We keep getting asked by city hygiene teams, livestock farms and station operators for a way to disinfect without sending people into the fog. I want a tracked, radio-controlled disinfection robot that lays a fog while its operator walks behind. About 100 a year. It should carry 14 kg of solution (at least 12 litres, some mixes are heavier than water), put out anything from 12 to 35 litres an hour, and throw the fog some 8 m. The agents are the water-based ones sold for cold and hot fogging. It has to aim 25° to each side and 20° up, but the aim rarely changes during a run.

It must go through doors and into a van: at most 1,700 mm long, 880 wide and 950 high with the sprayer level, and under 230 kg dry. It climbs 25° ramps fully loaded, gets over 120 mm kerbs, and does at least 2.5 km/h. Make it 48 V with 1,500 W of drive power, to suit our service chargers and spares, and give it 1.5 hours of normal work per charge. It drives through its own fog, so keep the electrics dry. A stop button within reach from behind, or a lost radio signal, must stop the drive and the spraying, and it must hold on the ramp. People will lift the sprayer by whatever is on top, so allow for a 300 N pull there. Batteries must come out with the sprayer left on.

Each one should cost us no more than about €9,000 to build. We have a normal machinery workshop for cutting, forming, welding, machining and assembly, plus regular suppliers for castings, forgings, plastics, rubber, springs, printed parts, coatings and circuit boards.

**Design reasoning**

**What the ramp and the door ask**

I reckon with 200 kg dry, 14 kg of solution and 2 kg of petrol and its tank: 216 kg. On 25° the pull is 216 × 9.81 × sin 25° = 895 N. The belt's cord runs at 86 mm on the drive sprocket, so each side needs 38 N m, plus about 9 N m if rolling takes a tenth of the weight. That is 48 N m a side.

The width is set from the inside out. Two 165 mm batteries side by side need 331 mm, so the hull is 356 mm wide. Belts of 150 mm on 540 mm centres leave 17 mm beside the hull.

**Hot fog or cold fog**

A cold fogger needs a blower. One of 1 kW would take 1,500 Wh in 1.5 hours from a battery of 48 V × 45 Ah = 2,160 Wh, and the drive would starve. A petrol pulse-jet supplies its own jet and heat. The switched 12 V loads then need 6.3 A at most, or 76 W. The price is noise, petrol on board and hot tubes. The operator walks close behind, so each machine needs ear muffs, which aren't in the parts list yet, and the noise at that place must be measured.

**Lead in the hull**

A lithium pack would save much of the 56 kg that four 12 V lead-acid batteries weigh. The mass limit doesn't need that saving and the cost aim does not want it, so lead stays. The batteries stand low, in two rows. The front row lifts out under the nose cover and the rear row slides forward after it. Their clamp hooks into a slot in the rear bulkhead and has two screws in front, so none of its screws lies under the deck.

**Why a chain drives each track**

A reducer directly on the sprocket's axis, 106 mm up, would put its foot at 106 − 56 = 50 mm and spoil the 132 mm under the hull. I put the gearmotor inside, with its shaft at 195 mm, and bring the drive out and down by an 08B chain on equal 18-tooth sprockets. The 17 mm beside the hull is too little for a chain, so it runs outboard, and two aluminium arms carry the sprocket between them.

Each side has a 750 W motor standing upright on a 30:1 worm reducer. It gives 2.39 N m × 30 × 0.77 = 55 N m, and 135 N m for seconds. At 100 rpm, nine 60 mm belt pitches a turn make 3.2 km/h. The worm wastes a quarter of the power, but it turns the corner that lets two motors fit abreast.

The chain pulls 55 / 0.0366 = 1.5 kN, or 3.7 kN at peak, against roughly 18 kN breaking load. Its overhang puts 1.5 × 176 / 135 = 2.0 kN on the sprocket shaft's outer 6205 bearing, and the belt's drive pull adds some 0.4 kN, against a rating of 14 kN. Two acetal shoes take up the chain's wear.

**Tracks that climb and can be serviced**

The idler sits high in front with a second large wheel below it, so the belt meets a kerb on a slope of about 50° up to some 155 mm. Road wheels fixed to the frame would be cheaper, but each stone would lift the machine. Four pairs a side ride on two rocking bogies on sprung arms, which rise 32 mm. On level ground a bogie carries about 530 N at 82 mm, or 43 N m. The spring, preloaded by 18 mm × 41 N/mm = 738 N at 53 mm, gives 39 N m, so the machine settles only a few millimetres.

Every wheel axle has a wheel at each end and its bearings between. With the outer wheels off and the idler drawn back 20 mm, an endless belt goes on from the side. An M10 jack screw sets the tension.

**Aim by hand**

Motors for pan and tilt would add two drives for a setting that rarely changes. A steel fork with arc slots gives 30° each way, 25° up and 5° down, clamped by M8 hardware. Two slot screws 48 mm from the tilt axis, each tightened to 8 kN with friction of 0.15, hold 2 × 8,000 × 0.15 × 0.048 = 115 N m. I estimate that the sprayer's own weight asks 22; the rest is for people who pull at its top. Beams and ribs stiffen the deck below.

**Keeping the fire in its place**

The charge burns in a 63 mm stainless chamber and leaves through a 32 mm pipe. A thin mixing tube, 25 mm across and 90 long, separates fire and carburettors: 20 W/m K × 111 mm² × 700 K / 90 mm = 17 W reaches the head. Two jackets carry cooling air, and perforated guards keep hands off. A barrel guard of 543 mm would leave the front 164 mm of the barrel bare and hot, and that would burn a hand, so the guard is 711 mm long and runs on to the muzzle. The jacket ends 4 mm inside it, which leaves room for its growth. How hot the guard gets there is to be measured.

The pipe is fixed at the head and grows forward. At the far nozzle that is 18 × 10⁻⁶ × 790 mm × 700 K = 10 mm; the jacket's holes leave 11 mm ahead. A hotter pipe could reach 14 mm. The jacket itself grows only 1 to 2 mm there, so the nozzle would then touch it. Before release those holes must become longer slots, and the guard's slots, with 13 mm ahead, must grow too; the pipe's real growth is to be tested.

Solution enters the pipe in its last 325 mm, so it is hot only briefly. Each 1.2 mm orifice passes about 20 L/h at 0.3 bar. The pump's speed sets the total from 10 to 42 L/h, and a pressure switch stops the solution if the engine dies.

Two tanks on a tail rack, each 145 × 133 × 365 mm inside with rounded corners, hold 6.7 litres apiece.

**How a hundred a year are made**

Hull, covers, rack, fork and casing are laser-cut and folded, which needs no tools of their own. The hull sides are 4 mm S355, the light covers 5052 aluminium, and the sprayer's casing 304. Carriers and bogie beams are milled from 6061, and wheels and housings turned from it. Castings would need patterns for many shapes at small numbers.

The solution tanks are rotation-moulded in HDPE from one shared mould; left and right differ only in holes cut afterwards. Tyres, at 1,600 a year, earn a press mould. The blue engine covers are printed in nylon, because 100 to 200 a year would not repay an injection mould. Motors, reducers, belts, chains, dampers, carburettors, electric pumps, valves and switchgear are bought.

**Dry electrics and a stop that works**

Covers sit on foam gaskets. Two fans blow filtered air in under the rack, and it leaves below a hood on the tail cover. The stop button stands 632 mm high at the very rear. It cuts the 12 V rail that feeds contactor, brakes, igniter, pump and both valves; a lost signal switches off the same loads. A motor brake of 4 N m holds 120 N m through the reducer, against the ramp's 38.

Hoses and the harness reach the sprayer in free loops, so that pan and tilt don't pull on them.

**Order of assembly**

Weld and coat the hull, then lower in the gearmotors. Fit the final drives, then the track frames, built on the bench. Lay on the belts and fit the outer wheels. Deck, batteries and electrics follow, then rack, tail cover and fork. The sprayer is built aside and strapped into its cradle, and the tanks and hoses go on last.

**Check against the brief**

- Size: met, 1,507 × 783 × 835 mm with the sprayer level, against 1,700 × 880 × 950.
- Mass: about 200 kg dry by estimate; to be weighed.
- Solution: 12 litres met, with 13.4 brimful; 14 kg only with mixes of density 1.05 and up. For lighter ones the tanks must grow, unless the buyer, still to be asked, accepts less.
- Flow of 12 to 35 L/h: the pump's range of 10 to 42 covers it, but at the low end the nozzles work at under 0.03 bar, and their even share is to be tested. Throw of 8 m: to be tested.
- Agents: not shown. Those sold for cold fogging may lose strength in the hot pipe, so each must be tested for that and for attack on the 304 pipes, plastics and seals.
- Aim: the slots give 30° each way and 25° up, but I estimate only about 4 mm of clearance over hull and tanks at the tightest; to be tested.
- Ramp: torque met, 48 of 55 N m. At 30° nothing would be left. Grip and balance are to be tested.
- Kerb: the belt's slope reaches high enough; the climb is to be tested.
- Speed, 48 V and 1,500 W: met, with 3.2 km/h against 2.5 and 2 × 750 W.
- 1.5 hours: to be tested. Lead gives perhaps 1,350 Wh at this rate, so the mean draw must stay below 900 W.
- Stop and hold: met for drive and solution by the button. A lost signal acts through the control board and is to be tested, and how quickly the engine dies must be timed.
- 300 N pull: on one clip of the hand pump it is 300 / (4 × 2) = 38 MPa at the screw. The 1 mm casing behind it is to be tested. Pulled at the pump's rear end, 175 mm behind the tilt axis and 228 mm above it, the sprayer turns hardest against its clamp. Tilted 25° up, the pull's arm is 175 × cos 25° + 228 × sin 25° = 255 mm: 300 × 0.255 + 22 = 99 N m. Slot screws at 27 mm would hold only 65 N m and let it tip; at 48 mm they hold 115. Each must keep at least 6.9 kN for the 99, so the tightening torque has to allow for scatter, and the friction of the painted faces must be measured.
- Dry electrics: to be tested in fog.
- Batteries out with the sprayer on: met, with the sprayer tilted up.
- Cost: not costed; parts and labour must be priced against the €9,000 before release. Lead batteries, hand aim, folded sheet and the shared tank mould serve it.

One more tight place: with arm and bogie both at their stops, the last road wheel passes the outer sprocket arm by 3.5 mm. Packed mud will rub there, so the bogie's stop slot must end sooner or the arm's edge be cut back; this stays open.

design.py (build123d, millimetres) builds the pieces and their assembly, and ends with product, the parts list, where each made piece names the folder of its shop programs. Its other words: bodies: what moves as one, the first standing still; joins: how the copies of a body hold; joints: a tree, each at 0 in the pose drawn; stops: copies that meet at the end of a range; loops: pins that close a linkage; couples: gears, screws, belts and cables; rolls: how it runs on the floor; springs: their two ends; cables: drawn only; order: each copy with the way it comes from, and how far; show: about six seconds of the product at work; along: threaded on before the wire is fixed; bends: pressed aside as the other moves; carries: the load of its use; yearly: how many are made in a year; spec: the ratings, loads, sizes and flows of such a product; drives: what moves each axis; tools: tool points with their payload. Part 1 of 5:

FILE: design.py
"""Tracked disinfection robot with a pulse-jet fogger. The nose points to -x; the robot's left is -y."""

from contextlib import contextmanager
from math import acos, atan2, cos, degrees, hypot, pi, radians, sin, tan

from build123d import *
from build123d.topology import SkipClean


# ---------------------------------------------------------------- hull
HULL_Y = 178                    # half the width
WALL = 4                        # side walls
SHEET = 3                       # belly, bulkheads, covers, rack and guards
GASKET, SEAL_T = 1, 1.5         # a gasket's gap; the foam that is squeezed into it under the covers
RIVET_NUT, CLINCH = (7, 10), {5: (6.4, 8.7, 2), 6: (8.7, 11, 4)}    # hole and head; hole, body and height
ROOF = [(-455, 350), (-90, 424), (188, 424), (400, 306)]        # nose, deck front, deck rear, tail
KEEL = [(-435, 257), (-330, 132), (320, 132), (400, 212)]       # chin, floor front, floor rear, tail
NOSE_X, DECK_Z, TAIL_X = ROOF[0][0], ROOF[1][1], ROOF[3][0]
CHIN_Z, FLOOR_Z = KEEL[0][1], KEEL[1][1] + SHEET
NOSE_SWEEP, NOSE_R, NOSE_T = 15, 540, 2                         # the nose is bowed in plan
NOSE_SCREW_Z = (282, 318)
LEDGE, LEDGE_SCREW_Y = 26, 162                                  # flanges under the covers
LEDGES = [[(24, 128), (343, 368)], [(4, 270)], [(6, 204)]]      # along each cover; the gap lets the batteries out
GASKET_SPANS = [(8, 368), (4, 270), (6, 212)]                   # along each cover, from the nose's seal to the tail's
TAIL_WALL_X, DRIP_GAP = 390, 6                                  # the tail cover overhangs this wall and drips clear of the rack
BEAM_X, RIB_Y, BEAM_H = (-62, 160), 66, 20                      # a frame under the deck, which keeps the fogger from nodding
COVER_SCREWS = [(36, 116, 356), (28, 262), (24, 110, 160)]
HANDLE_X, HANDLE_Y, HANDLE_H, HANDLE_W = 120, 140, 22, 25
PANEL_AT, PANEL, PANEL_SCREWS = (97, 72), (112, 130), (96, 114)  # on the tail cover: down the slope, across
METER, METER_CUT = (56, 86, 5), (50, 80)
WINDOW_T, PANEL_OPENING = 4, (80, 104)
AERIAL_AT = (34, 60)                                            # outside the sweep of the fuel tank's holder
GLAND_AT, STOP_GLAND_AT = (178, -30), (178, 12)
ISOLATOR_AT, CHARGE_AT, CHARGE_SCREW_Y = (-36, 238), (40, 238), 18      # y, z on the tail wall, under the rack
FANS, FAN, FILTER = [(-118, 246), (118, 246)], (60, 25, 50), (64, 10)   # y, z there; width, depth, screws; width, depth
VENT_AT, VENT, VENT_SLOTS, VENT_RIM = (66, -72), (50, 86), (5, 7, 10.5), 12      # the outlet, high on the tail cover; count, width, pitch
VENT_COLLAR_T, HOOD_GAP, HOOD_LAP, HOOD_T = 5, 10, 6, 2
DRAINS, STRIP_LAP = [(x, y) for x in (-280, 60, 300) for y in (-168, 168)], 20

# ---------------------------------------------------------------- batteries and electrics
BATTERY = (197, 165, 170)       # 12 V 45 Ah
BATTERY_X = (-219.5, -20.5)
TERMINAL = (75, 57)             # from a battery's middle
HANDLE_WELL = (120, 44, 12)     # round a battery's folding handle
BULKHEAD_X = (-320, 80)
PAD_T, FOAM_T, FOAM_GAP = 3, 8, 5       # the mats; foam, and the gap that it is squeezed into
BATTERY_Z = FLOOR_Z + PAD_T
CLAMP_Z = BATTERY_Z + BATTERY[2] + FOAM_GAP
CLAMP_W, TONGUE_W, TONGUE_L, TONGUE_SCREW = 180, 100, 30, (20, 30)
CLAMP_SLOT, CLAMP_BRIDGE, CLAMP_HOOK = (TONGUE_W + 3, 7), 14, 12        # in the rear bulkhead; the metal round it; the tongue's reach
CLAMP_PAD, CLAMP_PAD_Y = (360, 25), 42
BOBBIN_H, BOBBINS = 20, [(x, y) for x in (-226, 52) for y in (-65, 65)]
TRAY_X, TRAY_W, TRAY_T = (-240, 65), 250, 4
TRAY_Z = CLAMP_Z + SHEET + BOBBIN_H + TRAY_T
# Each unit on the tray: its places and the pitch of its two screws along x
TRAY_UNITS = {"Motor driver": ([(-36, -82), (-36, 82)], 133), "Contactor": ([(-124, 0)], 58), "Fuse holder": ([(-198, 0)], 62),
              "Earth bar": ([(-52, 0)], 50), "Receiver": ([(24, 0)], 58), "Converter": ([(-165, 82)], 80), "Precharge resistor": ([(-60, 30)], 50),
              "Branch fuse": ([(-190, 30), (-134, 30)], 40)}    # all fuses lie under the nose cover
BOARD_AT, BOARD, BOARD_SCREWS, BOARD_LIFT = (-164, -76), (100, 92, 1.6), (92, 84), 8
# Each keyed socket on the board: its first pin, from the board's middle
SOCKETS = {"supply": (-44, -24), "stop": (-44, 22), "contactor": (-30, 35), "left brake": (-20, 35), "right brake": (-10, 35), "fogger": (2, 35),
           "receiver": (-26, -38), "left driver": (-8, -38), "right driver": (16, -38)}

# ---------------------------------------------------------------- track units (x, z in the side view)
TRACK_Y = 270
BELT_W, BELT_T, BELT_CORD, BELT_PITCH, RIB_H = 150, 10, 3, 60, 12      # 37 links: the cord is 2220 long
LUG_SPAN, LUG_W, LUG_H = 70, 14, 14                             # two rows, which also guide the belt between the wheels
IDLER, LOW_WHEEL, ROLLER = (-407, 218), (-309, 100), (58, 313)
LARGE_R, ROLLER_R, ROAD_R, TYRE_T = 70, 43, 38, 5
WHEEL_IN, WHEEL_OUT, WHEEL_SEAT, CAP_SEAT = 37, 69, 52.5, 61    # faces, from the belt's middle
HUB_CAP_D, HUB_CAP_PCD = 64, 48
LOCK_WASHER = (22, 8.2, 1.6)                                    # drawn pressed flat
AXLE_D, AXLE_L, AXLE_COLLAR_D = 15, 104, 20                     # the collar stands between the two bearings
BEARINGS = {"6202": (15, 21.4, 35, 11), "6205": (25, 33.6, 52, 15)}     # bore, inner ring, outside, width
SEAT_FIT = 0.02                                                 # N7: the outer rings are pressed in
HUB_R, SEAT_LAND, CIRCLIP_D = 22.5, 4.5, 37                                   # metal round and behind a wheel bearing
FRAME_GAP, FRAME_T = 50, 6                                      # two plates
FRAME = [(-338, 160, 10), (-290, 160, 10), (-262, 127, 10), (-238, 127, 10), (-215, 152, 10), (-76, 152, 8), (-52, 127, 10), (42, 127, 10),
         (66, 152, 8), (100, 152, 8), (118, 146, 8), (165, 146, 10), (165, 215, 20), (118, 282, 15), (-225, 282, 30),
         (-346, 243, 10)]
FRAME_POSTS = [(-158, 203), (-25, 262), (-5, 178), (145, 185)]
POST_D, POST_L = 30, TRACK_Y - FRAME_GAP / 2 - FRAME_T - HULL_Y
SIDE_COVER = [(-345, 272, 0), (-322, 184, 0), (-290, 146, 0), (205, 121, 0), (205, 239, 0), (95, 284, 30), (40, 302, 0)]
COVER_POSTS, COVER_POST_L = [(-175, 180), (-120, 226), (5, 266), (62, 192), (135, 162)], 40
CARRIER_SCREWS, CARRIERS = (72, 102), [(LOW_WHEEL, 35), (ROLLER, 255)]  # from the axle; each wheel with its carrier's angle
CARRIER_DOWELS, DOWEL_D = (87, 117), 6                          # from the axle
SLIDE_ANGLE, SLIDE_RANGE = 6, (-10, 20)                         # ahead for a stretched belt, back to take it off
GUIDES, GUIDE_D = [(88, -20), (138, -20), (92, -44)], 10        # from the idler, along and across the slide
GUIDE_L, GUIDE_PLAY = 10, 0.7                                   # a guide screw's shoulder; the room under its head, for the plate's scatter and coat
SLIDER_TAIL, JACK_AT, JACK_PLATE = 150, 200, (68, 58, 8)        # height, tabs, thickness
JACK_WINDOW = (44, 42)                                          # behind the side cover: a spanner swings 45 degrees in it
ARMS_X, ARM_SPREAD, ARM_Z = -5, 32, 145
ARM_END, ARM_EYE, ARM_T, ARM_GAP = (82, -63), (48, -27), 5, 37  # from the arm's pivot
ARM_TIE = (ARM_END[0], ARM_END[1] + 22)                         # a second bolt, above the bogie's
ARM_SWING, BOGIE_ROCK = 20, (-25, 4)                            # at both stops the last wheel is 3.5 from the outer arm and 8.5 from the drive housing
BOGIE_X, BOGIE_DROP, BEAM_W = 52, 22, 34
PIVOT_D, BUSH_D, BUSH_FLANGE = 12, 14, (20, 1)                  # ISO 3547; once coated, arm and bogie keep 0.7 of end play
DAMPER_L, DAMPER_LEAN, SPRING_SEATS = 150, 12, (26, 126)        # seats from the upper eye
SPRING_D, SPRING_WIRE = 40, 6

# ---------------------------------------------------------------- drives
DRIVE, DRIVE_ANGLE = (222, 195), -26
CHAIN_PITCH, CHAIN_TEETH, CHAIN_SPAN, CHAIN_ROLLER = 12.7, 18, 16, 8.51     # ISO 606 08B-1; the span in pitches
CENTRES = CHAIN_SPAN * CHAIN_PITCH - 0.5                        # short, so that the chain can be closed; two shoes take up the slack
SHOE_X, SHOE_PUSH, SHOE_TRAVEL = 78, 7, 17                      # from the nearer shaft; on a new chain, and further for 1.9 % of wear
SHOE, SHOE_R, SHOE_SCREW_X, CHAIN_H = (50, 9, 20), 60, 11, 11   # length, thickness, width; its crown; the chain's plates
SHOE_FOOT, SHOE_T, SHOE_BOLTS = (32, 56, 76), 5, (-2, 16)       # toe, heel, length; from the arm's middle line
CHAIN_R = CHAIN_PITCH / 2 / sin(pi / CHAIN_TEETH)
SPROCKET_R, TEETH = 83, 9                                       # nine pitches round the belt's cord
GAP_ROOT, GAP_R, GAP_FLANK = 64, 10.5, 25                       # between two teeth: the root's distance and radius, degrees
SPROCKET_HUB_D, SPROCKET_BOLT_R = 44, 52
DISC_R = 77                                                     # the belt's lugs pass it with 22 of the 30 mm that the idler gives
DISC_HUB, DISC_FACE, DISC_BOSS = 20, 49, 52                     # faces, from the belt's middle
DISC_BOSS_D = 31                                                # bears on a 6205's inner ring; the keyway runs out through its side
GUARD_R, GUARD_PITCH, GUARD_POST_L, GUARD_RIM = 52, 46, 40, (38, 1.5)    # the rim's depth and thickness
SHAFT_D, KEY = 25, (8, 7, 25, 4)                                # DIN 6885: width, height, length, depth in the shaft
DRIVE_KEY_L, DRIVE_KEY_Y = 50, 118
STAY_T, STAY_R, SPIGOT_D = 8, 48, 60                            # the two arms that carry a sprocket
HOUSING_D, HOUSING_PCD, FLANGE_D, FLANGE_T, FLANGE_PCD = 86, 74, 120, 12, 102
INNER_ARM_Y, OUTER_ARM_Y = HULL_Y + GASKET, 337
HOUSING_Y, SHAFT_Y, CHAIN_Y, SHAFT_END_Y = 171, 72, 346, 374    # inner ends of housing, shaft and chain sprocket
SHAFT_GROOVE = (23.9, 1.3)                                      # DIN 471
CUP_T, TOOTH_W = 16, 7.2
WORM_OFFSET, WORM_Y, REDUCTION = 50, 115, 30
MOTOR_Z, MOTOR_L, MOTOR_SCREWS = 270, 88, 92
REDUCER_FOOT, REDUCER_PAD = 56, (110, 76)                       # below its shaft; the pad that it stands on

# ---------------------------------------------------------------- rack and tanks
RACK_FLOOR_Z, RACK_RIM_Z, RACK_END_X, RACK_T = 285, 340, 590, 2
RACK_SIDE = [(358, 322, 6), (358, 256, 6), (406, 246, 10), (RACK_END_X, 283, 3), (RACK_END_X, RACK_RIM_Z, 3), (385, RACK_RIM_Z, 10)]
RACK_SCREWS = [(368, 296), (380, 282), (368, 266)]
RACK_POST_Y, RACK_POST_W, RACK_POST_WEB, RACK_TOP_Z = 100, 44, 22, 550
HOSE_D, HOSE_AT, TIE_Z, TIE = 8, (380, 89), (440, 480), (4.8, 1.2)      # a suction hose is tied in the corner of each post; left, right; width, thickness
HOSE_SAG = 70                                                   # below its tie, a hose hangs in a loop that pays out for pan and tilt
COVER_LIFT = 22                                                 # the posts' flanges stand so far above the tail cover, to let it out
HOOK_GAP, HOOK_X, HOOK_TIES = 60, 378, [(394, 660), (480, 674), (576, 592)]     # the front edge is behind the fogger's sweep
HOOK = [(HOOK_X, 510, 10), (TAIL_X, 510, 0), (TAIL_X, RACK_TOP_Z + 4, 0), (414, RACK_TOP_Z + 12, 8), (414, 626, 8), (562, 626, 8), (562, 547, 12),
        (588, 547, 12), (588, 672, 20), (520, 688, 60), (HOOK_X, 688, 34)]
STOP_X, STOP_Z = 569, 632                                       # the stop button stands proud of the rack and faces the operator, who walks behind
TANK, TANK_AT, TANK_R, TANK_WALL = (152, 140, 372), (483, 106), (35, 18), 3.5
TANK_PORT, TOP_PORT = (26, 328), (42, 34)                       # inboard of a tank's middle, above its floor; behind its middle, inboard
TANK_NECK, TANK_CAP = (56, 2, 28), (68, 28)                     # thread, pitch, height; diameter, height
CAP_SEAL, CAP_VENT = (2, 1.6), 1.2                              # a cap's seal, free and squeezed; its breather hole
TANK_BOSS, BOSS_D, PORT_D, DIP_L = (462, 635), 12, 10, 10       # where a tank is screwed to its hook; the barb inside a port
BARB, SMALL_BARB = (6, 4), (4, 2)                               # outside and bore: for solution hoses of 5 mm bore; for petrol and air hoses of 3
RACK_RIB = [(TAIL_X + SHEET, RACK_FLOOR_Z + RACK_T, 0), (RACK_END_X - RACK_T - 4, RACK_FLOOR_Z + RACK_T, 0), (RACK_END_X - RACK_T, RACK_FLOOR_Z + RACK_T + 4, 0),
            (RACK_END_X - RACK_T, RACK_RIM_Z - 5, 0), (460, RACK_RIM_Z - 5, 20), (420, RACK_TOP_Z, 5), (TAIL_X + SHEET, RACK_TOP_Z, 0)]

# ---------------------------------------------------------------- fork
FORK_X, TILT_Z, LOCK_R = -18, 588, 48                           # the slot screws sit far out, against a pull on the hand pump
PAN_RANGE, TILT_RANGE = (-30, 30), (-5, 25)                     # the fogger is clear at every pair of angles
PAN_DISC, PAN_PLATE, PAN_T, PAN_BOLT_R = (150, 6), (96, 250, 170), 6, 50
PAN_Z = DECK_Z + PAN_DISC[1] + PAN_T
UPRIGHT_Y, UPRIGHT_W, FOOT_SCREW = 122, (80, 58), (22, 104)
GUSSET, GUSSET_X = (30, 48, 10), 34                             # width, height, hole; behind the pan axis
CRADLE_Y, CRADLE_W, EAR_Z, EAR_Y, EAR_SCREW = UPRIGHT_Y - WALL, (84, 56), 647, 140, (15, 131)
STRAP_W, STRAP_T = 52, 2
STRAP_PAD = (40, 4, 3)                                          # width, thickness, and the gap that it is squeezed into
STAY_X, STAY_SCREW_X, STAY_FOOT_Y = (-112, 58), (-85, 42), 78

# ---------------------------------------------------------------- fogger
BARREL_Y, BARREL_Z = 30, 698
MUZZLE_X, GUARD_X, COLLAR_X, HEAD_X = -902, -906, -195, 214     # front ends, the jacket's inside the guard's, with room to grow; the head's rear face
JACKET_D, BARREL_GUARD_D, CHAMBER_GUARD_D, GUARD_T = 62, 82, 135, 0.8
SLOT, SLOT_PITCH, SLOT_START = (4, 13), 9, 24                   # square-ended perforations
GUARD_SCREWS, GUARD_SEAM = (0, 120, 240), 0.4                   # degrees from the top; degrees left open below
JACKET_SCREWS, JACKET_PLAY = (60, 300), 0.6                     # the cooling jacket is held in the front collar and slides in the muzzle collar
COLLAR_T, NECK_L, MUZZLE_COLLAR_T, SPIGOT_L = 10, 14, 12, 3
LINER_GAP = 3                                                   # the chamber's jacket grows along the front collar's spigot
CHAMBER_D, CHAMBER_L, CONE_L, PIPE_D, PIPE_END_X, FIRE_WALL = 63, 110, 60, 32, -840, 1.5
MIXER_D, MIXER_L, CHAMBER_END_T = 25, 90, 3                     # the thin mixing tube lets under 20 W through from the fire to the head
LINER_D, INLET_D, LINER_HOLE = 102, 25, 20                      # cooling air comes in through the head and the chamber's jacket, 34 cm2
COLLAR_VENTS = (12, 10, 58)                                     # count, diameter, radius
PORT_UP, THROAT_UP, CARB_Y = 14, 22, 42                         # above and beside the barrel's axis
MANIFOLD, MANIFOLD_UP, HEAD_GASKET = (124, 48, 20), 22, 2       # six screws press the gasket with 9 MPa
MANIFOLD_SCREWS = [(k * x, y) for x, y in ((12, 39), (41, 39), (41, 5)) for k in (-1, 1)]
CARB, CARB_SCREWS, CARB_COVER_SCREW = (44, 85, 44), [(-13, 15), (13, -15)], 48
BRACKET_SCREWS = [(-40, -42), (40, -42)]
PULSE_X, PULSE_L = 26, 86                                       # the pressure switch's valve hangs under the manifold
INTAKE, CARB_CAP = (76, 135, 27), (56, 46, 26)                  # a lobe's width, height, depth; length, width, height
CASING_X, CASING_Y, CASING_Z, CASING_T = (-160, 137), (-100, 55), 524, 1
CASING_TOP_Z, LIP_Z, LIP_SCREW_Z = BARREL_Z + CHAMBER_GUARD_D / 2, 575, 552
FRONT_PLATE_X, THICK, MOUNT_T = -142, 1.5, 3                    # THICK: bracket, shelf and box; MOUNT_T: the plates and the saddle that carry the engine
SADDLE_ANGLE, SADDLE_LAP = 30, 12                               # its screws, to each side of the bottom; the metal beyond them
BOX_X, BOX_Y, BOX_TOP_Z, BOX_SCREW_X = (-138, 96), -36, 628, (-124, 82)
BRACKET_X, BRACKET_Z, BRACKET_LIP = 100, (556, 625, 668), 20    # floor, side, rear wall
GROMMETS, GROMMET_D = [(-6, 576), (12, 576)], 12                # y, z of the suction hoses in that wall
HOLDER_X, HOLDER_Y, HOLDER_Z = (126, 288), -190, (533, 735)
SHELF_Z = HOLDER_Z[0] + 18                                      # behind the holder's face: tilted and panned, it passes over the hull
FUEL_TANK, FUEL_R, FUEL_WALL, FUEL_NECK_X = (156, 84, 196), (14, 12), 3, 42
FUEL_NECK, FUEL_CAP, FUEL_VENT = (36, 2, 22), (46, 22), 6
PUMP_AT, BUTTON_AT = (-5, 572), (-62, 608)                      # y, z on the front plate
# Each unit on the casing's floor: its place and the pitch of its two screws along x
FLOOR_UNITS = {"Solution valve": ((-96, -70), 26), "Fuel valve": ((60, -70), 26), "Solution pump": ((-100, PUMP_AT[0]), 40),
               "Igniter": ((62, 26), 40), "Starter pump": ((62, -15), 40), "Pressure switch": ((114, -70), 26),
               "Junction box": ((116, -42), 26)}
LINE_D, LINE_R, TAP_L, TAP_DEPTH = 6, 74, 44, 8
LINE_END_X = -106                                               # the hot resonator draws the feed pipes ahead through the front plate; their hoses stay behind it
LINES = [(-590, -335, 90), (-515, -435, 107)]                   # nozzle x, tap x, degrees from the top toward the left
SPIDER_T, SPIDER_FLAT = 10, 27
AIR_PUMP_Y, AIR_PUMP_Z, AIR_PUMP_D, AIR_PUMP_X, AIR_STROKE = -60, 816, 35, (-160, 157), 270
CLIP_X, CLIP_W, CLIP_DROP = (-130, 117), 36, (36, 44)           # the screw and the legs' ends below the pump's axis
POST_T, CLIP_GAP = 2, 0.4                                       # the screw draws a clip's legs through the gap onto its post
GRIP, PLUG_L, PLUG_HEAD, PISTON_L, ROD_D = (20, 72), 12, 8, 14, 8

CLEAR = {3: 3.4, 4: 4.5, 5: 5.5, 6: 6.6, 8: 9, 10: 11}          # clearance holes
PITCH = {3: 0.5, 4: 0.7, 5: 0.8, 6: 1, 8: 1.25, 10: 1.5}
TAP_DRILL = {3: 2.5, 4: 3.3, 5: 4.2, 6: 5, 8: 6.8, 10: 8.5}
LOW = (Align.CENTER, Align.CENTER, Align.MIN)
HIGH = (Align.CENTER, Align.CENTER, Align.MAX)


# ================================================================ sketches and features
def polar(r, angle, centre=(0, 0)):
    return centre[0] + r * cos(radians(angle)), centre[1] + r * sin(radians(angle))


def rotated(point, angle, centre=(0, 0)):
    return polar(hypot(*point), degrees(atan2(point[1], point[0])) + angle, centre)


def grid(dx, dy, centre=(0, 0)):
    return [(centre[0] + i * dx / 2, centre[1] + j * dy / 2) for i in (-1, 1) for j in (-1, 1)]


def outline(points):
    """A face through corners (x, y) or (x, y, radius)."""
    corners, path = [Vector(*p[:2]) for p in points], []
    for k, corner in enumerate(corners):
        radius = points[k][2] if len(points[k]) > 2 else 0
        back, on = (corners[k - 1] - corner).normalized(), (corners[(k + 1) % len(corners)] - corner).normalized()
        half = radians(back.get_angle(on)) / 2
        crown = corner + (back + on).normalized() * (radius / sin(half) - radius) if radius else None
        path.append((corner + back * (radius / tan(half)), crown, corner + on * (radius / tan(half))))
    arcs = [Edge.make_three_point_arc(*bend) for bend in path if bend[1] is not None]
    lines = [Edge.make_line(a[2], b[0]) for a, b in zip(path, path[1:] + path[:1]) if (a[2] - b[0]).length > 1e-6]
    face = Face(Wire.combine(arcs + lines)[0])
    return face if face.normal_at().Z > 0 else -face


def parallel(points, offset):
    """An open path moved to its left."""
    corners = [Vector(*p[:2]) for p in points]
    normals = [Vector(0, 0, 1).cross(b - a).normalized() for a, b in zip(corners, corners[1:])]
    moved = [c + (m + n) * (offset / (1 + m.dot(n))) for c, m, n in zip(corners, normals[:1] + normals, normals + normals[-1:])]
    return [(p.X, p.Y) for p in moved]


def folded(points, t, radius=None):
    """The section of a bent sheet: one face runs through the points and the metal lies to their left. A third number is that bend's inner radius."""
    near, far = [p[:2] for p in points], parallel(points, t)
    for k in range(1, len(points) - 1):
        a, b, c = (Vector(*p[:2]) for p in points[k - 1:k + 2])
        r = points[k][2] if len(points[k]) > 2 else radius or t
        left = (b - a).cross(c - b).Z > 0
        near[k], far[k] = (*near[k], r + t * left), (*far[k], r + t * (not left))
    return outline(near + far[::-1])


def tangents(circles):
    """The direction, from each circle (x, y, r), in which a band laid anticlockwise round them all leaves it."""
    return [degrees(atan2(b[1] - a[1], b[0] - a[0]) - acos((a[2] - b[2]) / hypot(b[0] - a[0], b[1] - a[1])))
            for a, b in zip(circles, circles[1:] + circles[:1])]


def band(circles, offset=0):
    """The arcs and lines of that band, from where it meets the first circle. A circle of negative radius presses on it from outside."""
    leaves, edges = tangents(circles), []
    for k, (x, y, r) in enumerate(circles):
        after = circles[(k + 1) % len(circles)]
        wrap = (leaves[k] - leaves[k - 1]) % 360 - 360 * (r < 0)
        edges.append(Edge.make_three_point_arc(*(polar(r + offset, leaves[k - 1] + wrap * f, (x, y)) for f in (0, 0.5, 1))))
        edges.append(Edge.make_line(polar(r + offset, leaves[k], (x, y)), polar(after[2] + offset, leaves[k], after)))
    return edges


def wrapped(circles, offset=0):
    return Face(Wire(band(circles, offset)))


def arc_slot(radius, start, end, width, centre=(0, 0)):
    """A curved slot with round ends."""
    at = lambda r, angle: polar(r, angle, centre)
    inner, outer = radius - width / 2, radius + width / 2
    return Face(Wire([Edge.make_three_point_arc(at(outer, start), at(outer, (start + end) / 2), at(outer, end)),
                      Edge.make_three_point_arc(at(outer, end), polar(width / 2, end + 90, at(radius, end)), at(inner, end)),
                      Edge.make_three_point_arc(at(inner, end), at(inner, (start + end) / 2), at(inner, start)),
                      Edge.make_three_point_arc(at(inner, start), polar(width / 2, start - 90, at(radius, start)), at(outer, start))]))


def section(points):
    """Half the section of a turned piece, through corners (r, z) or (r, z, chamfer)."""
    corners, path = [Vector(p[0], 0, p[1]) for p in points], []
    for k, corner in enumerate(corners):
        size = points[k][2] if len(points[k]) > 2 else 0
        path += [corner + (corners[j] - corner).normalized() * size for j in (k - 1, (k + 1) % len(corners))] if size else [corner]
    return Face(Wire.make_polygon(path))


def holes(points, d):
    """Round holes in the open sketch."""
    with Locations(*points):
        Circle(d / 2, mode=Mode.SUBTRACT)


def drill(spots, d, depth):
    """Flat-ended holes from each spot along its -z."""
    with Locations(*spots):
        Cylinder(d / 2, depth, align=HIGH, mode=Mode.SUBTRACT)


def drilled_depth(size, depth, pitch=None):
    return depth + round(3 * (pitch or PITCH[size]))


def tap(spots, size, depth, pitch=None):
    """Blind tapped holes from each spot along its -z, with the tap drill's run-out and its 140 degree point."""
    core, floor = (size - pitch if pitch else TAP_DRILL[size]) / 2, -drilled_depth(size, depth, pitch)
    hole = section([(0, 0), (size / 2, 0), (size / 2, -depth), (core, -depth), (core, floor), (0, floor - core * tan(radians(20)))])
    with Locations(*spots):
        add(Solid.revolve(hole, 360, Axis.Z), mode=Mode.SUBTRACT)


def facing(origin, normal, x_dir=None):
    return Plane(origin=origin, x_dir=x_dir, z_dir=normal).location


def flange(a, b, length, t, angle=90, relief=0):
    """Folds a flange up from the edge a to b of a sheet that lies on XY, to the left of that edge; the inner radius is t."""
    along = Vector(*b) - Vector(*a)
    edge = Plane(a, Vector(0, 0, 1).cross(along), along)
    setback = 2 * t * tan(radians(angle / 2))
    extrude(edge * outline([(-t, 0), (setback + t, 0), (setback + t, t), (-t, t)]), along.length, dir=edge.z_dir, mode=Mode.SUBTRACT)
    for start in (-relief, along.length) if relief else ():
        extrude(edge.offset(start) * outline([(-t, 0), (setback + t / 2, 0), (setback + t / 2, t), (-t, t)]), relief, dir=edge.z_dir, mode=Mode.SUBTRACT)
    extrude(edge * folded([polar(length, 180 - angle), (0, 0), (setback + t, 0)], t), along.length, dir=edge.z_dir)


def block(x, y, z, mode=Mode.ADD):
    """A box between two values on each axis."""
    with Locations((min(x), min(y), min(z))):
        Box(abs(x[1] - x[0]), abs(y[1] - y[0]), abs(z[1] - z[0]), align=Align.MIN, mode=mode)


def tube(outer, inner, length, chamfer_size=0):
    with BuildPart() as part:
        revolve(section([(inner / 2, 0), (outer / 2, 0, chamfer_size), (outer / 2, length, chamfer_size), (inner / 2, length)]), Axis.Z)
    return part.part


# Places that follow from the sizes
SPROCKET = polar(CENTRES, DRIVE_ANGLE, DRIVE)
ROAD_X, ROAD_Z = ARM_SPREAD + ARM_END[0] + BOGIE_X, ARM_Z + ARM_END[1] - BOGIE_DROP
BELT_WHEELS = [(*SPROCKET, SPROCKET_R), (*ROLLER, ROLLER_R), (*IDLER, LARGE_R), (*LOW_WHEEL, LARGE_R),
               (ARMS_X - ROAD_X, ROAD_Z, ROAD_R), (ARMS_X + ROAD_X, ROAD_Z, ROAD_R)]
ANCHOR = polar(DAMPER_L, 90 - DAMPER_LEAN, ARM_EYE)             # a damper's upper eye, from the arm's pivot
DAMPER_STROKE = DAMPER_L - (Vector(*ANCHOR) - Vector(*rotated(ARM_EYE, ARM_SWING))).length
FLANGE_SCREWS = [polar(FLANGE_PCD / 2, 45 + 90 * k) for k in range(4)]
VENT_SCREWS = grid(VENT[0] + VENT_RIM, VENT[1] + VENT_RIM)
HOUSING_SCREWS = [polar(HOUSING_PCD / 2, 30 + 60 * k) for k in range(6)]
GUARD_POSTS = [(CENTRES / 2 + k * GUARD_PITCH, 0) for k in (-1, 0, 1)]
SHOES = [(SHOE_X, -1), (CENTRES - SHOE_X, 1)]                   # along the arm; on the lower and on the upper run
SHOE_FACE = CHAIN_R + CHAIN_H / 2 - SHOE_PUSH                   # from the arm's middle line
HUB_CAP_SCREWS = [polar(HUB_CAP_PCD / 2, 10 + 90 * k) for k in range(4)]
SPROCKET_BOLTS = [polar(SPROCKET_BOLT_R, 30 + 60 * k) for k in range(6)]
PAN_BOLTS = [(0, k * PAN_BOLT_R) for k in (-1, 0, 1)]
COVERS = [Plane((a[0], 0, a[1]), (b[0] - a[0], 0, b[1] - a[1]), (a[1] - b[1], 0, b[0] - a[0])) for a, b in zip(ROOF, ROOF[1:])]
COVER_L = [hypot(b[0] - a[0], b[1] - a[1]) for a, b in zip(ROOF, ROOF[1:])]
NOSE = [(NOSE_X, HULL_Y), (NOSE_X - HULL_Y * tan(radians(NOSE_SWEEP)), 0, NOSE_R), (NOSE_X, -HULL_Y)]
NOSE_SCREWS = [facing((*polar(20, -side * (90 + NOSE_SWEEP), (NOSE_X, side * HULL_Y)), z), (*polar(1, 180 - side * NOSE_SWEEP), 0))
               for side in (-1, 1) for z in NOSE_SCREW_Z]
RIGHT_WALL = Plane.XZ.offset(-HULL_Y)


# ================================================================ hull
def under_cover(k, x):
    """The point at x on the hull's upper edge, beneath cover k and its gasket."""
    (x0, z0), (x1, z1) = parallel(ROOF, -SHEET - GASKET)[k:k + 2]
    return x, z0 + (z1 - z0) * (x - x0) / (x1 - x0)


def make_right_hull_side():
    top = parallel(ROOF, -SHEET - GASKET)
    front = NOSE_X + NOSE_T / cos(radians(NOSE_SWEEP))
    to_wall = RIGHT_WALL.location.inverse()
    with BuildPart() as part:
        with BuildSketch():
            add(outline([(front, CHIN_Z), *KEEL, under_cover(2, TAIL_X), top[2], top[1], under_cover(0, front)]))
            holes([top[2]], 12)
            holes([DRIVE], SPIGOT_D + 1)
            holes([rotated(screw, DRIVE_ANGLE, DRIVE) for screw in FLANGE_SCREWS], CLEAR[8])
            holes(FRAME_POSTS, CLEAR[10])
            holes(RACK_SCREWS, CLINCH[6][0])
        extrude(amount=WALL)
        for cover, spans in zip(COVERS, LEDGES):
            for span in spans:
                start, end = (cover.from_local_coords((s, 0, -SHEET - GASKET)) for s in span)
                flange((end.X, end.Z), (start.X, start.Z), LEDGE, WALL, relief=5)
        flange((front, NOSE_SCREW_Z[1] + 8), (front, NOSE_SCREW_Z[0] - 8), 30, WALL, 90 - NOSE_SWEEP, relief=5)
        drill([to_wall * cover.location * Pos(s, LEDGE_SCREW_Y) for cover, screws in zip(COVERS, COVER_SCREWS) for s in screws], RIVET_NUT[0], 9)
        drill([to_wall * spot for spot in NOSE_SCREWS[2:]], CLEAR[5], 7)
    return part.part


def make_left_hull_side():
    return mirror(make_right_hull_side(), Plane.XY)


def on_tail_wall(point, out=0):
    return facing((TAIL_WALL_X + out, *point), (1, 0, 0), (0, 1, 0))


def make_belly():
    heel = TAIL_WALL_X, KEEL[3][1] - TAIL_X + TAIL_WALL_X
    ledge = [under_cover(2, x) for x in (TAIL_WALL_X, TAIL_WALL_X - STRIP_LAP)]
    with BuildPart() as part:
        extrude(Plane.XZ * folded([(NOSE[1][0], CHIN_Z), *KEEL[:3], heel, *ledge], SHEET), HULL_Y - WALL, both=True)
        inner = parallel(NOSE, NOSE_T)
        ahead = outline([inner[0], (*inner[1], NOSE_R), inner[2], (NOSE_X - 60, -HULL_Y), (NOSE_X - 60, HULL_Y)])
        extrude(Plane.XY.offset(CHIN_Z) * ahead, SHEET, mode=Mode.SUBTRACT)
        drill([on_tail_wall(CHARGE_AT)], 24, SHEET)
        drill([on_tail_wall(CHARGE_AT) * Pos(k * CHARGE_SCREW_Y, 0) for k in (-1, 1)], CLEAR[4], SHEET)
        drill([on_tail_wall(ISOLATOR_AT)], 22.3, SHEET)  # IEC 60947-5-1 mounting hole
        drill([on_tail_wall(fan) for fan in FANS], FAN[0] - 3, SHEET)
        drill([on_tail_wall(hole) for fan in FANS for hole in grid(FAN[2], FAN[2], fan)], CLEAR[4], SHEET)
        drill([Pos(*drain, FLOOR_Z) for drain in DRAINS], 5, SHEET)
    return part.part


def bulkhead_face(height, width):
    """A wall of the battery room, whose middle rises to the clamp."""
    half, shoulder = HULL_Y - WALL, CLAMP_Z - FLOOR_Z - 25
    with BuildSketch() as face:
        add(outline([(-half, 0), (half, 0), (half, shoulder), (width / 2, shoulder, 5), (width / 2, height),
                     (-width / 2, height), (-width / 2, shoulder, 5), (-half, shoulder)]))
        with Locations((-half / 2, 75), (half / 2, 75)):
            RectangleRounded(130, 96, 20, mode=Mode.SUBTRACT)
    return face.sketch


def make_bulkhead():
    height = CLAMP_Z - FLOOR_Z
    with BuildPart() as part:
        extrude(bulkhead_face(height, TONGUE_W), SHEET)
        flange((TONGUE_W / 2, height), (-TONGUE_W / 2, height), TONGUE_L, SHEET)
        drill([facing((k * TONGUE_SCREW[1], height, TONGUE_SCREW[0]), (0, 1, 0)) for k in (-1, 1)], CLINCH[6][0], SHEET)
    return part.part


def make_rear_bulkhead():
    """The clamp's rear tongue slips into its slot, so that no screw lies under the deck."""
    (width, height), top = CLAMP_SLOT, CLAMP_Z + SHEET - FLOOR_Z
    with BuildPart() as part:
        with BuildSketch():
            add(bulkhead_face(top + CLAMP_BRIDGE, width + 2 * CLAMP_BRIDGE))
            with Locations((0, top - height / 2)):
                RectangleRounded(width, height, 1, mode=Mode.SUBTRACT)
        extrude(amount=SHEET)
    return part.part


def make_nose_plate():
    corner_z = ROOF[0][1] - SHEET - 0.7
    with BuildPart() as part:
        extrude(Plane.XY.offset(CHIN_Z) * folded(NOSE, NOSE_T), corner_z - CHIN_Z)
        with BuildSketch(Plane.YZ.offset(NOSE_X - 40)):
            with BuildLine():
                ThreePointArc((-HULL_Y, corner_z - 0.1), (0, corner_z - 6), (HULL_Y, corner_z - 0.1))
                Polyline((HULL_Y, corner_z - 0.1), (HULL_Y, corner_z + 5), (-HULL_Y, corner_z + 5), (-HULL_Y, corner_z - 0.1))
            make_face()
        extrude(amount=50, mode=Mode.SUBTRACT)
        drill(NOSE_SCREWS, CLEAR[5], NOSE_T)
    return part.part


def cover_screws(k):
    return [(s, side * LEDGE_SCREW_Y) for s in COVER_SCREWS[k] for side in (-1, 1)]


def nose_edge(along):
    return [(along, HULL_Y), (NOSE[1][0] - NOSE_X + along, 0, NOSE_R), (along, -HULL_Y)]


def make_nose_cover():
    end = COVER_L[0] - 0.6
    with BuildPart() as part:
        with BuildSketch():
            add(outline([*nose_edge(-2), (end, -HULL_Y), (end, HULL_Y)]))
            holes(cover_screws(0), CLEAR[5])
        extrude(amount=-SHEET)
    return part.part


def make_nose_seal():
    with BuildPart() as part:
        extrude(outline(nose_edge(-2) + nose_edge(GASKET_SPANS[0][0])[::-1]), -SEAL_T)
    return part.part


def make_deck():
    with BuildPart() as part:
        with BuildSketch():
            Rectangle(COVER_L[1], 2 * HULL_Y, align=(Align.MIN, Align.CENTER))
            holes(cover_screws(1), CLEAR[5])
            holes([(FORK_X - ROOF[1][0] + x, y) for x, y in PAN_BOLTS], CLEAR[8])
            holes([(HANDLE_X - ROOF[1][0], k * (HANDLE_Y - 12)) for k in (-1, 1)], CLEAR[6])
        extrude(amount=-SHEET)
    return part.part


def make_deck_beam():
    half = SEAM_Y - 2
    with BuildPart() as part:
        with BuildSketch():
            add(outline([(-half, 0), (-half, -BEAM_H / 2), (BEAM_H - half, -BEAM_H), (half - BEAM_H, -BEAM_H), (half, -BEAM_H / 2), (half, 0)]))
            holes([(k * RIB_Y / 2, 0) for k in (-1, 1)], 8)  # no gas is trapped between the beams
        extrude(amount=SHEET / 2, both=True)
    return part.part


def make_deck_rib():
    with BuildPart() as part:
        with BuildSketch():
            Rectangle(BEAM_X[1] - BEAM_X[0] - SHEET, BEAM_H, align=(Align.CENTER, Align.MAX))
        extrude(amount=SHEET / 2, both=True)
    return part.part


def make_tail_cover():
    end, (count, width, pitch) = COVER_L[2] - DRIP_GAP, VENT_SLOTS
    with BuildPart() as part:
        with BuildSketch():
            add(outline([(2, -HULL_Y), (end, -HULL_Y), (end, HULL_Y), (2, HULL_Y)]))
            holes(cover_screws(2), CLEAR[5])
            with Locations(PANEL_AT):
                RectangleRounded(METER_CUT[0] + 0.5, METER_CUT[1] + 0.5, 1.5, mode=Mode.SUBTRACT)
            holes(grid(*PANEL_SCREWS, PANEL_AT), CLEAR[4])
            with Locations(VENT_AT):
                holes(VENT_SCREWS, CLEAR[4])
                with GridLocations(pitch, 1, count, 1):
                    SlotOverall(VENT[1] - 2, width, 90, mode=Mode.SUBTRACT)
            holes([AERIAL_AT], CLEAR[6])
            holes([GLAND_AT], 16.3)
            holes([STOP_GLAND_AT], 12.3)
        extrude(amount=-SHEET)
    return part.part


def make_vent_collar():
    """A dam against the water that runs down the cover."""
    with BuildPart() as part:
        with BuildSketch():
            RectangleRounded(VENT[0] + 2 * VENT_RIM, VENT[1] + 2 * VENT_RIM, 6)
            RectangleRounded(*VENT, 3, mode=Mode.SUBTRACT)
            holes(VENT_SCREWS, CLEAR[4])
        extrude(amount=VENT_COLLAR_T)
    return part.part


def make_vent_hood():
    with BuildPart() as part:
        with BuildSketch():
            RectangleRounded(*(size + 2 * (VENT_RIM + HOOD_LAP) for size in VENT), 10)
            holes(VENT_SCREWS, CLEAR[4])
        extrude(amount=HOOD_T)
    return part.part


def make_hood_spacer():
    return tube(8, 4.3, HOOD_GAP)


def cover_gasket(k):
    with BuildPart() as part:
        with BuildSketch():
            edge = HULL_Y - LEDGE_SCREW_Y
            for (start, end), width in [*((span, LEDGE) for span in LEDGES[k]), (GASKET_SPANS[k], WALL)]:
                with Locations((start, edge - width)):
                    Rectangle(end - start, width, align=Align.MIN)
            holes([(s, 0) for s in COVER_SCREWS[k]], RIVET_NUT[1] + 0.4)
        extrude(amount=SEAL_T / 2, both=True)
    return part.part


def make_nose_gasket():
    return cover_gasket(0)


def make_deck_gasket():
    return cover_gasket(1)


def make_tail_gasket():
    return cover_gasket(2)


SEAM_Y = HULL_Y - LEDGE - 1


def seam_strip(k):
    """Welded under the deck's edge, it reaches under cover k and carries the seal of that seam."""
    way, seam = k - 1, ROOF[1 + k // 2][0]
    end, under_deck = under_cover(k, seam + way * STRIP_LAP), DECK_Z - SHEET
    knee = seam + way * STRIP_LAP * (under_deck - under_cover(k, seam)[1]) / (end[1] - under_cover(k, seam)[1])
    with BuildPart() as part:
        extrude(Plane.XZ * folded([end, (knee, under_deck), (seam - way * STRIP_LAP, under_deck)][::way], THICK), SEAM_Y, both=True)
    return part.part


def make_front_seam_strip():
    return seam_strip(0)


def make_rear_seam_strip():
    return seam_strip(2)


def make_seam_seal():
    with BuildPart() as part:
        Box(STRIP_LAP - 2, 2 * SEAM_Y, SEAL_T, align=LOW)
    return part.part


def make_tail_seal():
    with BuildPart() as part:
        Box(STRIP_LAP - 4, 2 * HULL_Y, SEAL_T, align=(Align.MIN, Align.CENTER, Align.MIN))
    return part.part


def make_deck_handle():
    half = [(HANDLE_Y, 0), (HANDLE_Y - 28, 0), (HANDLE_Y - 68, HANDLE_H - SHEET)]
    with BuildPart() as part:
        extrude(Plane.YZ * folded([(-y, z) for y, z in half] + half[::-1], SHEET), HANDLE_W / 2, both=True)
        drill([Pos(0, k * (HANDLE_Y - 12), SHEET) for k in (-1, 1)], CLEAR[6], SHEET)
    return part.part


def make_panel_frame():
    with BuildPart() as part:
        with BuildSketch():
            RectangleRounded(*PANEL, 10)
            RectangleRounded(*PANEL_OPENING, 8, mode=Mode.SUBTRACT)
            holes(grid(*PANEL_SCREWS), CLEAR[4])
        extrude(amount=METER[2])
    return part.part


def make_panel_seal():
    with BuildPart() as part:
        with BuildSketch():
            RectangleRounded(PANEL_OPENING[0] - 1, PANEL_OPENING[1] - 1, 8)
            RectangleRounded(METER[0] + 3, METER[1] + 3, 3, mode=Mode.SUBTRACT)
        extrude(amount=FOAM_T / 2, both=True)
    return part.part


def make_panel_window():
    with BuildPart() as part:
        with BuildSketch():
            RectangleRounded(*PANEL, 10)
            holes(grid(*PANEL_SCREWS), CLEAR[4])
        extrude(amount=WINDOW_T)
    return part.part


# ================================================================ battery room and electrics
CLAMP_SCREWS = [(BULKHEAD_X[0] - TONGUE_SCREW[0], k * TONGUE_SCREW[1]) for k in (-1, 1)]


def unit_screws(place, pitch):
    return [(place[0] + k * pitch / 2, place[1]) for k in (-1, 1)]


def make_battery_mat():
    with BuildPart() as part:
        with BuildSketch():
            RectangleRounded(BATTERY[0] - 4, 2 * BATTERY[1] - 4, 10)
        extrude(amount=PAD_T)
    return part.part


def make_clamp_pad():
    with BuildPart() as part:
        with BuildSketch():
            RectangleRounded(*CLAMP_PAD, 3)
        extrude(amount=FOAM_T)
    return part.part


def make_battery_clamp():
    front, rear = BULKHEAD_X[0] + 10, BULKHEAD_X[1] - 10
    with BuildPart() as part:
        with BuildSketch():
            with Locations(((front + rear) / 2, 0)):
                Rectangle(rear - front, CLAMP_W)
            with Locations(((front + rear + CLAMP_HOOK - TONGUE_L) / 2, 0)):
                RectangleRounded(BULKHEAD_X[1] - BULKHEAD_X[0] + TONGUE_L + CLAMP_HOOK, TONGUE_W, 8)
            holes(CLAMP_SCREWS, CLEAR[6])
            holes(BOBBINS, CLINCH[5][0])
        extrude(amount=SHEET)
        flange((front, -CLAMP_W / 2), (rear, -CLAMP_W / 2), 18, SHEET)
        flange((rear, CLAMP_W / 2), (front, CLAMP_W / 2), 18, SHEET)
    return part.part


def make_electrics_tray():
    with BuildPart() as part:
        with BuildSketch():
            with Locations((sum(TRAY_X) / 2, 0)):
                RectangleRounded(TRAY_X[1] - TRAY_X[0], TRAY_W, 8)
            holes(BOBBINS, CLEAR[5])
            holes([hole for spots, pitch in TRAY_UNITS.values() for spot in spots for hole in unit_screws(spot, pitch)], 4)
            holes(grid(*BOARD_SCREWS, BOARD_AT), 3)
        extrude(amount=-TRAY_T)
    return part.part


def make_control_board():
    with BuildPart() as part:
        with BuildSketch():
            Rectangle(*BOARD[:2])
            holes(grid(*BOARD_SCREWS), 3.2)
        extrude(amount=BOARD[2])
    return part.part


def make_battery():
    with BuildPart() as part:
        Box(*BATTERY, align=LOW)
        fillet(part.edges().filter_by(Axis.Z), 6)
        with Locations(*[(k * TERMINAL[0], TERMINAL[1], BATTERY[2]) for k in (-1, 1)]):
            Cylinder(8, 6, align=LOW)  # M6 terminals
        with BuildSketch(Plane.XY.offset(BATTERY[2])):
            RectangleRounded(*HANDLE_WELL[:2], 6)
            Rectangle(HANDLE_WELL[0], 14, mode=Mode.SUBTRACT)
        extrude(amount=-HANDLE_WELL[2], mode=Mode.SUBTRACT)
    return part.part


def tray_unit(name, width, height, fins=0):
    """A cased unit on a foot with two screw holes."""
    pitch = TRAY_UNITS[name][1]
    with BuildPart() as part:
        Box(pitch + 10, width, SHEET, align=LOW)
        Box(pitch - 10, width, height, align=LOW)
        if fins:
            with Locations((0, 0, height)), GridLocations(1, width / (fins + 1), 1, fins):
                Box(pitch, 4, 8, align=HIGH, mode=Mode.SUBTRACT)
        drill([Pos(*hole, SHEET) for hole in unit_screws((0, 0), pitch)], CLEAR[4], SHEET)
    return part.part


def make_motor_driver():
    return tray_unit("Motor driver", 80, 35, fins=7)


def make_converter():
    return tray_unit("Converter", 74, 30, fins=7)


def make_receiver():
    return tray_unit("Receiver", 28, 16)


def make_fuse_holder():
    return tray_unit("Fuse holder", 28, 24)


def make_branch_fuse():
    return tray_unit("Branch fuse", 16, 24)


def make_earth_bar():
    return tray_unit("Earth bar", 20, 18)


def make_precharge_resistor():
    return tray_unit("Precharge resistor", 16, 16)


def make_fan():
    width, depth, screws = FAN
    with BuildPart() as part:  # drawn without its blades
        with BuildSketch():
            RectangleRounded(width, width, 4)
            holes([(0, 0)], width - 3)
            holes(grid(screws, screws), CLEAR[4])
        extrude(amount=depth)
        Cylinder(13, depth - 2, align=LOW)
        with PolarLocations(width / 4, 4):
            Box(width / 2, 3, 3, align=LOW)
    return part.part


def make_fan_filter():
    width, depth = FILTER
    with BuildPart() as part:
        with BuildSketch():
            RectangleRounded(width, width, 4)
            holes(grid(FAN[2], FAN[2]), CLEAR[4])
        extrude(amount=depth)
        Cylinder((FAN[0] - 3) / 2, depth - 2, align=LOW, mode=Mode.SUBTRACT)
        with BuildSketch(Plane.XY.offset(depth)):
            with GridLocations(1, 7, 1, 7):
                Rectangle(width, 5)
            Circle(FAN[0] / 2 - 2, mode=Mode.INTERSECT)
        extrude(amount=-2, mode=Mode.SUBTRACT)
    return part.part


def make_contactor():
    with BuildPart() as part:
        Box(68, 40, SHEET, align=LOW)
        Cylinder(20, 46, align=LOW)
        with Locations((-10, 0, 46), (10, 0, 46)):
            Cylinder(4, 6, align=LOW)
        drill([Pos(*hole, SHEET) for hole in unit_screws((0, 0), TRAY_UNITS["Contactor"][1])], CLEAR[4], SHEET)
    return part.part


def make_rubber_mount():
    with BuildPart() as part:
        Cylinder(10, BOBBIN_H, align=LOW)
        Cylinder(2.5, 6, align=HIGH)
        drill([Pos(0, 0, BOBBIN_H)], 5, 8)
    return part.part


def make_battery_meter():
    with BuildPart() as part:
        Box(*METER, align=LOW)
        Box(*METER_CUT, 18, align=HIGH)
        fillet(part.edges().filter_by(Axis.Z), 2)
    return part.part


def make_aerial():
    with BuildPart() as part:
        revolve(section([(0, -12), (3, -12), (3, 0), (6, 0), (6, 10), (2, 14), (2, 48), (4, 50), (4, 66), (2.5, 68), (2.5, 85, 1), (0, 85)]), Axis.Z)
    return part.part


def make_stop_button():
    with BuildPart() as part:
        revolve(section([(0, -14), (11, -14), (11, 0), (15, 0), (15, 10), (9, 10), (9, 18), (20, 20), (20, 30, 4), (0, 32)]), Axis.Z)
    return part.part


def make_isolator_knob():
    with BuildPart() as part:
        revolve(section([(0, -14), (11, -14), (11, 0), (19, 0), (19, 8, 2), (0, 8)]), Axis.Z)
        Box(36, 9, 24, align=LOW)
    return part.part


def switch_body(d, length):
    with BuildPart() as part:
        Cylinder(d / 2, length, align=HIGH)
        drill([Pos()], 22, 13)
    return part.part


def make_stop_contacts():
    return switch_body(32, 40)


def make_isolator():
    return switch_body(44, 38)


def make_charge_socket():
    with BuildPart() as part:
        with BuildSketch():
            SlotOverall(46, 30)
            holes([(k * CHARGE_SCREW_Y, 0) for k in (-1, 1)], CLEAR[4])
        extrude(amount=SHEET)
        Cylinder(11.8, 22, align=HIGH)
        Cylinder(12.5, 9, align=LOW)
    return part.part


def make_gland(size, across, dome, height, cable):
    r = size / 2
    with BuildPart() as part:
        with BuildSketch():
            RegularPolygon(across / 2, 6, major_radius=False)
        extrude(amount=3.5)
        revolve(section([(0, -8), (r, -8), (r, 3.5), (r - 0.4, 3.5), (r - 0.4, 5.5), (dome / 2, 5.5), (dome / 2, height - 6), (r - 0.4, height), (0, height)]), Axis.Z)
        drill([Pos(0, 0, height)], cable, height + 8)
    return part.part


# ================================================================ track frames
def on_slide(along, across=0):
    return rotated((along, across), SLIDE_ANGLE, IDLER)


def on_arm(end, point):
    """A point of the front (-1) or rear (1) arm, in the side view."""
    return ARMS_X + end * (ARM_SPREAD + point[0]), ARM_Z + point[1]

def make_frame_plate():
    slots = [(GUIDES[0], GUIDES[1][0]), (GUIDES[2], GUIDES[2][0])]
    with BuildPart() as part:
        with BuildSketch():
            add(outline(FRAME))
            holes(FRAME_POSTS, 14.2)
            holes(COVER_POSTS, 6)
            holes([polar(r, angle, wheel) for wheel, angle in CARRIERS for r in CARRIER_SCREWS], CLEAR[8])
            holes([polar(r, angle, wheel) for wheel, angle in CARRIERS for r in CARRIER_DOWELS], DOWEL_D + 0.1)
            holes([on_arm(end, point) for end in (-1, 1) for point in ((0, 0), ANCHOR)], 8.2)
            for (first, across), last in slots:
                with Locations(on_slide((first + last + sum(SLIDE_RANGE)) / 2, across)):
                    SlotCenterToCenter(last - first + SLIDE_RANGE[1] - SLIDE_RANGE[0], GUIDE_D + 0.3, SLIDE_ANGLE, mode=Mode.SUBTRACT)
            with Locations(on_slide(JACK_AT + JACK_PLATE[2] / 2)):
                Rectangle(JACK_PLATE[2] + 0.2, JACK_PLATE[1] + 0.2, SLIDE_ANGLE, mode=Mode.SUBTRACT)
                RectangleRounded(*JACK_WINDOW, 5, SLIDE_ANGLE, mode=Mode.SUBTRACT)
        extrude(amount=FRAME_T / 2, both=True)
    return part.part


def make_frame_post():
    with BuildPart() as part:
        revolve(section([(0, 0), (POST_D / 2, 0, 1), (POST_D / 2, POST_L, 1), (0, POST_L)]), Axis.Z)
        tap([Pos(0, 0, POST_L), Rot(180, 0, 0)], 10, 22)
    return part.part


def make_frame_spacer():
    half = FRAME_GAP / 2
    with BuildPart() as part:
        revolve(section([(5.25, -half - 5), (7, -half - 5, 0.5), (7, -half), (12, -half, 0.5), (12, half, 0.5), (7, half), (7, half + 5, 0.5),
                         (5.25, half + 5)]), Axis.Z)
    return part.part


def make_side_cover():
    with BuildPart() as part:
        with BuildSketch():
            add(outline(SIDE_COVER))
            holes([IDLER, LOW_WHEEL], 2 * LARGE_R + 14)
            holes([ROLLER], 2 * ROLLER_R + 10)
            holes([DRIVE], 2 * GUARD_R + 16)
            holes(COVER_POSTS, CLEAR[6])
        extrude(amount=SHEET / 2, both=True)
    return part.part


def bearing_seat(centre, width):
    """An N7 bore for two 6202 bearings, with a shoulder below and a DIN 472 groove above."""
    r, land = (BEARINGS["6202"][2] - SEAT_FIT) / 2, width / 2 - SEAT_LAND
    bore = section([(0, -width / 2), (15, -width / 2), (15, -land), (r, -land), (r, land), (CIRCLIP_D / 2, land), (CIRCLIP_D / 2, land + 1.6), (r, land + 1.6),
                    (r, width / 2 - 0.4), (r + 0.4, width / 2), (0, width / 2)])
    with Locations(centre):
        add(Solid.revolve(bore, 360, Axis.Z), mode=Mode.SUBTRACT)


def make_wheel_carrier():
    with BuildPart() as part:
        extrude(wrapped([(0, 0, HUB_R), (CARRIER_DOWELS[1], 0, 11)]), FRAME_GAP / 2, both=True)
        drill([Pos(x, 0, FRAME_GAP / 2) for x in CARRIER_DOWELS], DOWEL_D, FRAME_GAP)
        bearing_seat((0, 0), FRAME_GAP)
        tap([face * Pos(x, 0, FRAME_GAP / 2) for face in (Pos(), Rot(180, 0, 0)) for x in CARRIER_SCREWS], 8, 17)
    return part.part


SLIDER_W, GUIDE_THREAD, JACK_THREAD = FRAME_GAP - 0.4, 19, 24
GUIDE_SINK = GUIDE_L - FRAME_T - GUIDE_PLAY - (FRAME_GAP - SLIDER_W) / 2


def make_idler_slider():
    with BuildPart() as part:
        with BuildSketch():
            add(outline([(-HUB_R, -HUB_R, HUB_R), (20, -HUB_R, 40), (82, -56, 14), (102, -56, 14), (SLIDER_TAIL, -32, 8), (SLIDER_TAIL, 13, 3),
                         (SLIDER_TAIL - 18, 13, 3), (SLIDER_TAIL - 18, -8, 11), (70, -8, 20), (16, HUB_R, 30), (-HUB_R, HUB_R, HUB_R)]))
        extrude(amount=SLIDER_W / 2, both=True)
        bearing_seat((0, 0), FRAME_GAP)
        guides = [facing((*guide, k * SLIDER_W / 2), (0, 0, k)) for k in (-1, 1) for guide in GUIDES]
        drill(guides, GUIDE_D, GUIDE_SINK)
        tap(guides, 8, GUIDE_THREAD)
        drill([facing((SLIDER_TAIL, 0, 0), (1, 0, 0))], 10, JACK_THREAD)
    return part.part


def make_jack_plate():
    with BuildPart() as part:
        with BuildSketch():
            Rectangle(FRAME_GAP - 0.1, JACK_PLATE[0])
            Rectangle(FRAME_GAP + 2 * FRAME_T - 1, JACK_PLATE[1])
            holes([(0, 0)], 10.3)
        extrude(amount=JACK_PLATE[2])
    return part.part


def make_guide_screw():
    with BuildPart() as part:  # ISO 7379, 10 x 10, M8
        revolve(section([(0, -23), (4, -23, 0.6), (4, -GUIDE_L), (GUIDE_D / 2 - 0.02, -GUIDE_L), (GUIDE_D / 2 - 0.02, 0), (8, 0), (8, 7, 0.8), (0, 7)]), Axis.Z)
        extrude(Plane.XY.offset(7) * hexagon(5), -4, mode=Mode.SUBTRACT)
    return part.part
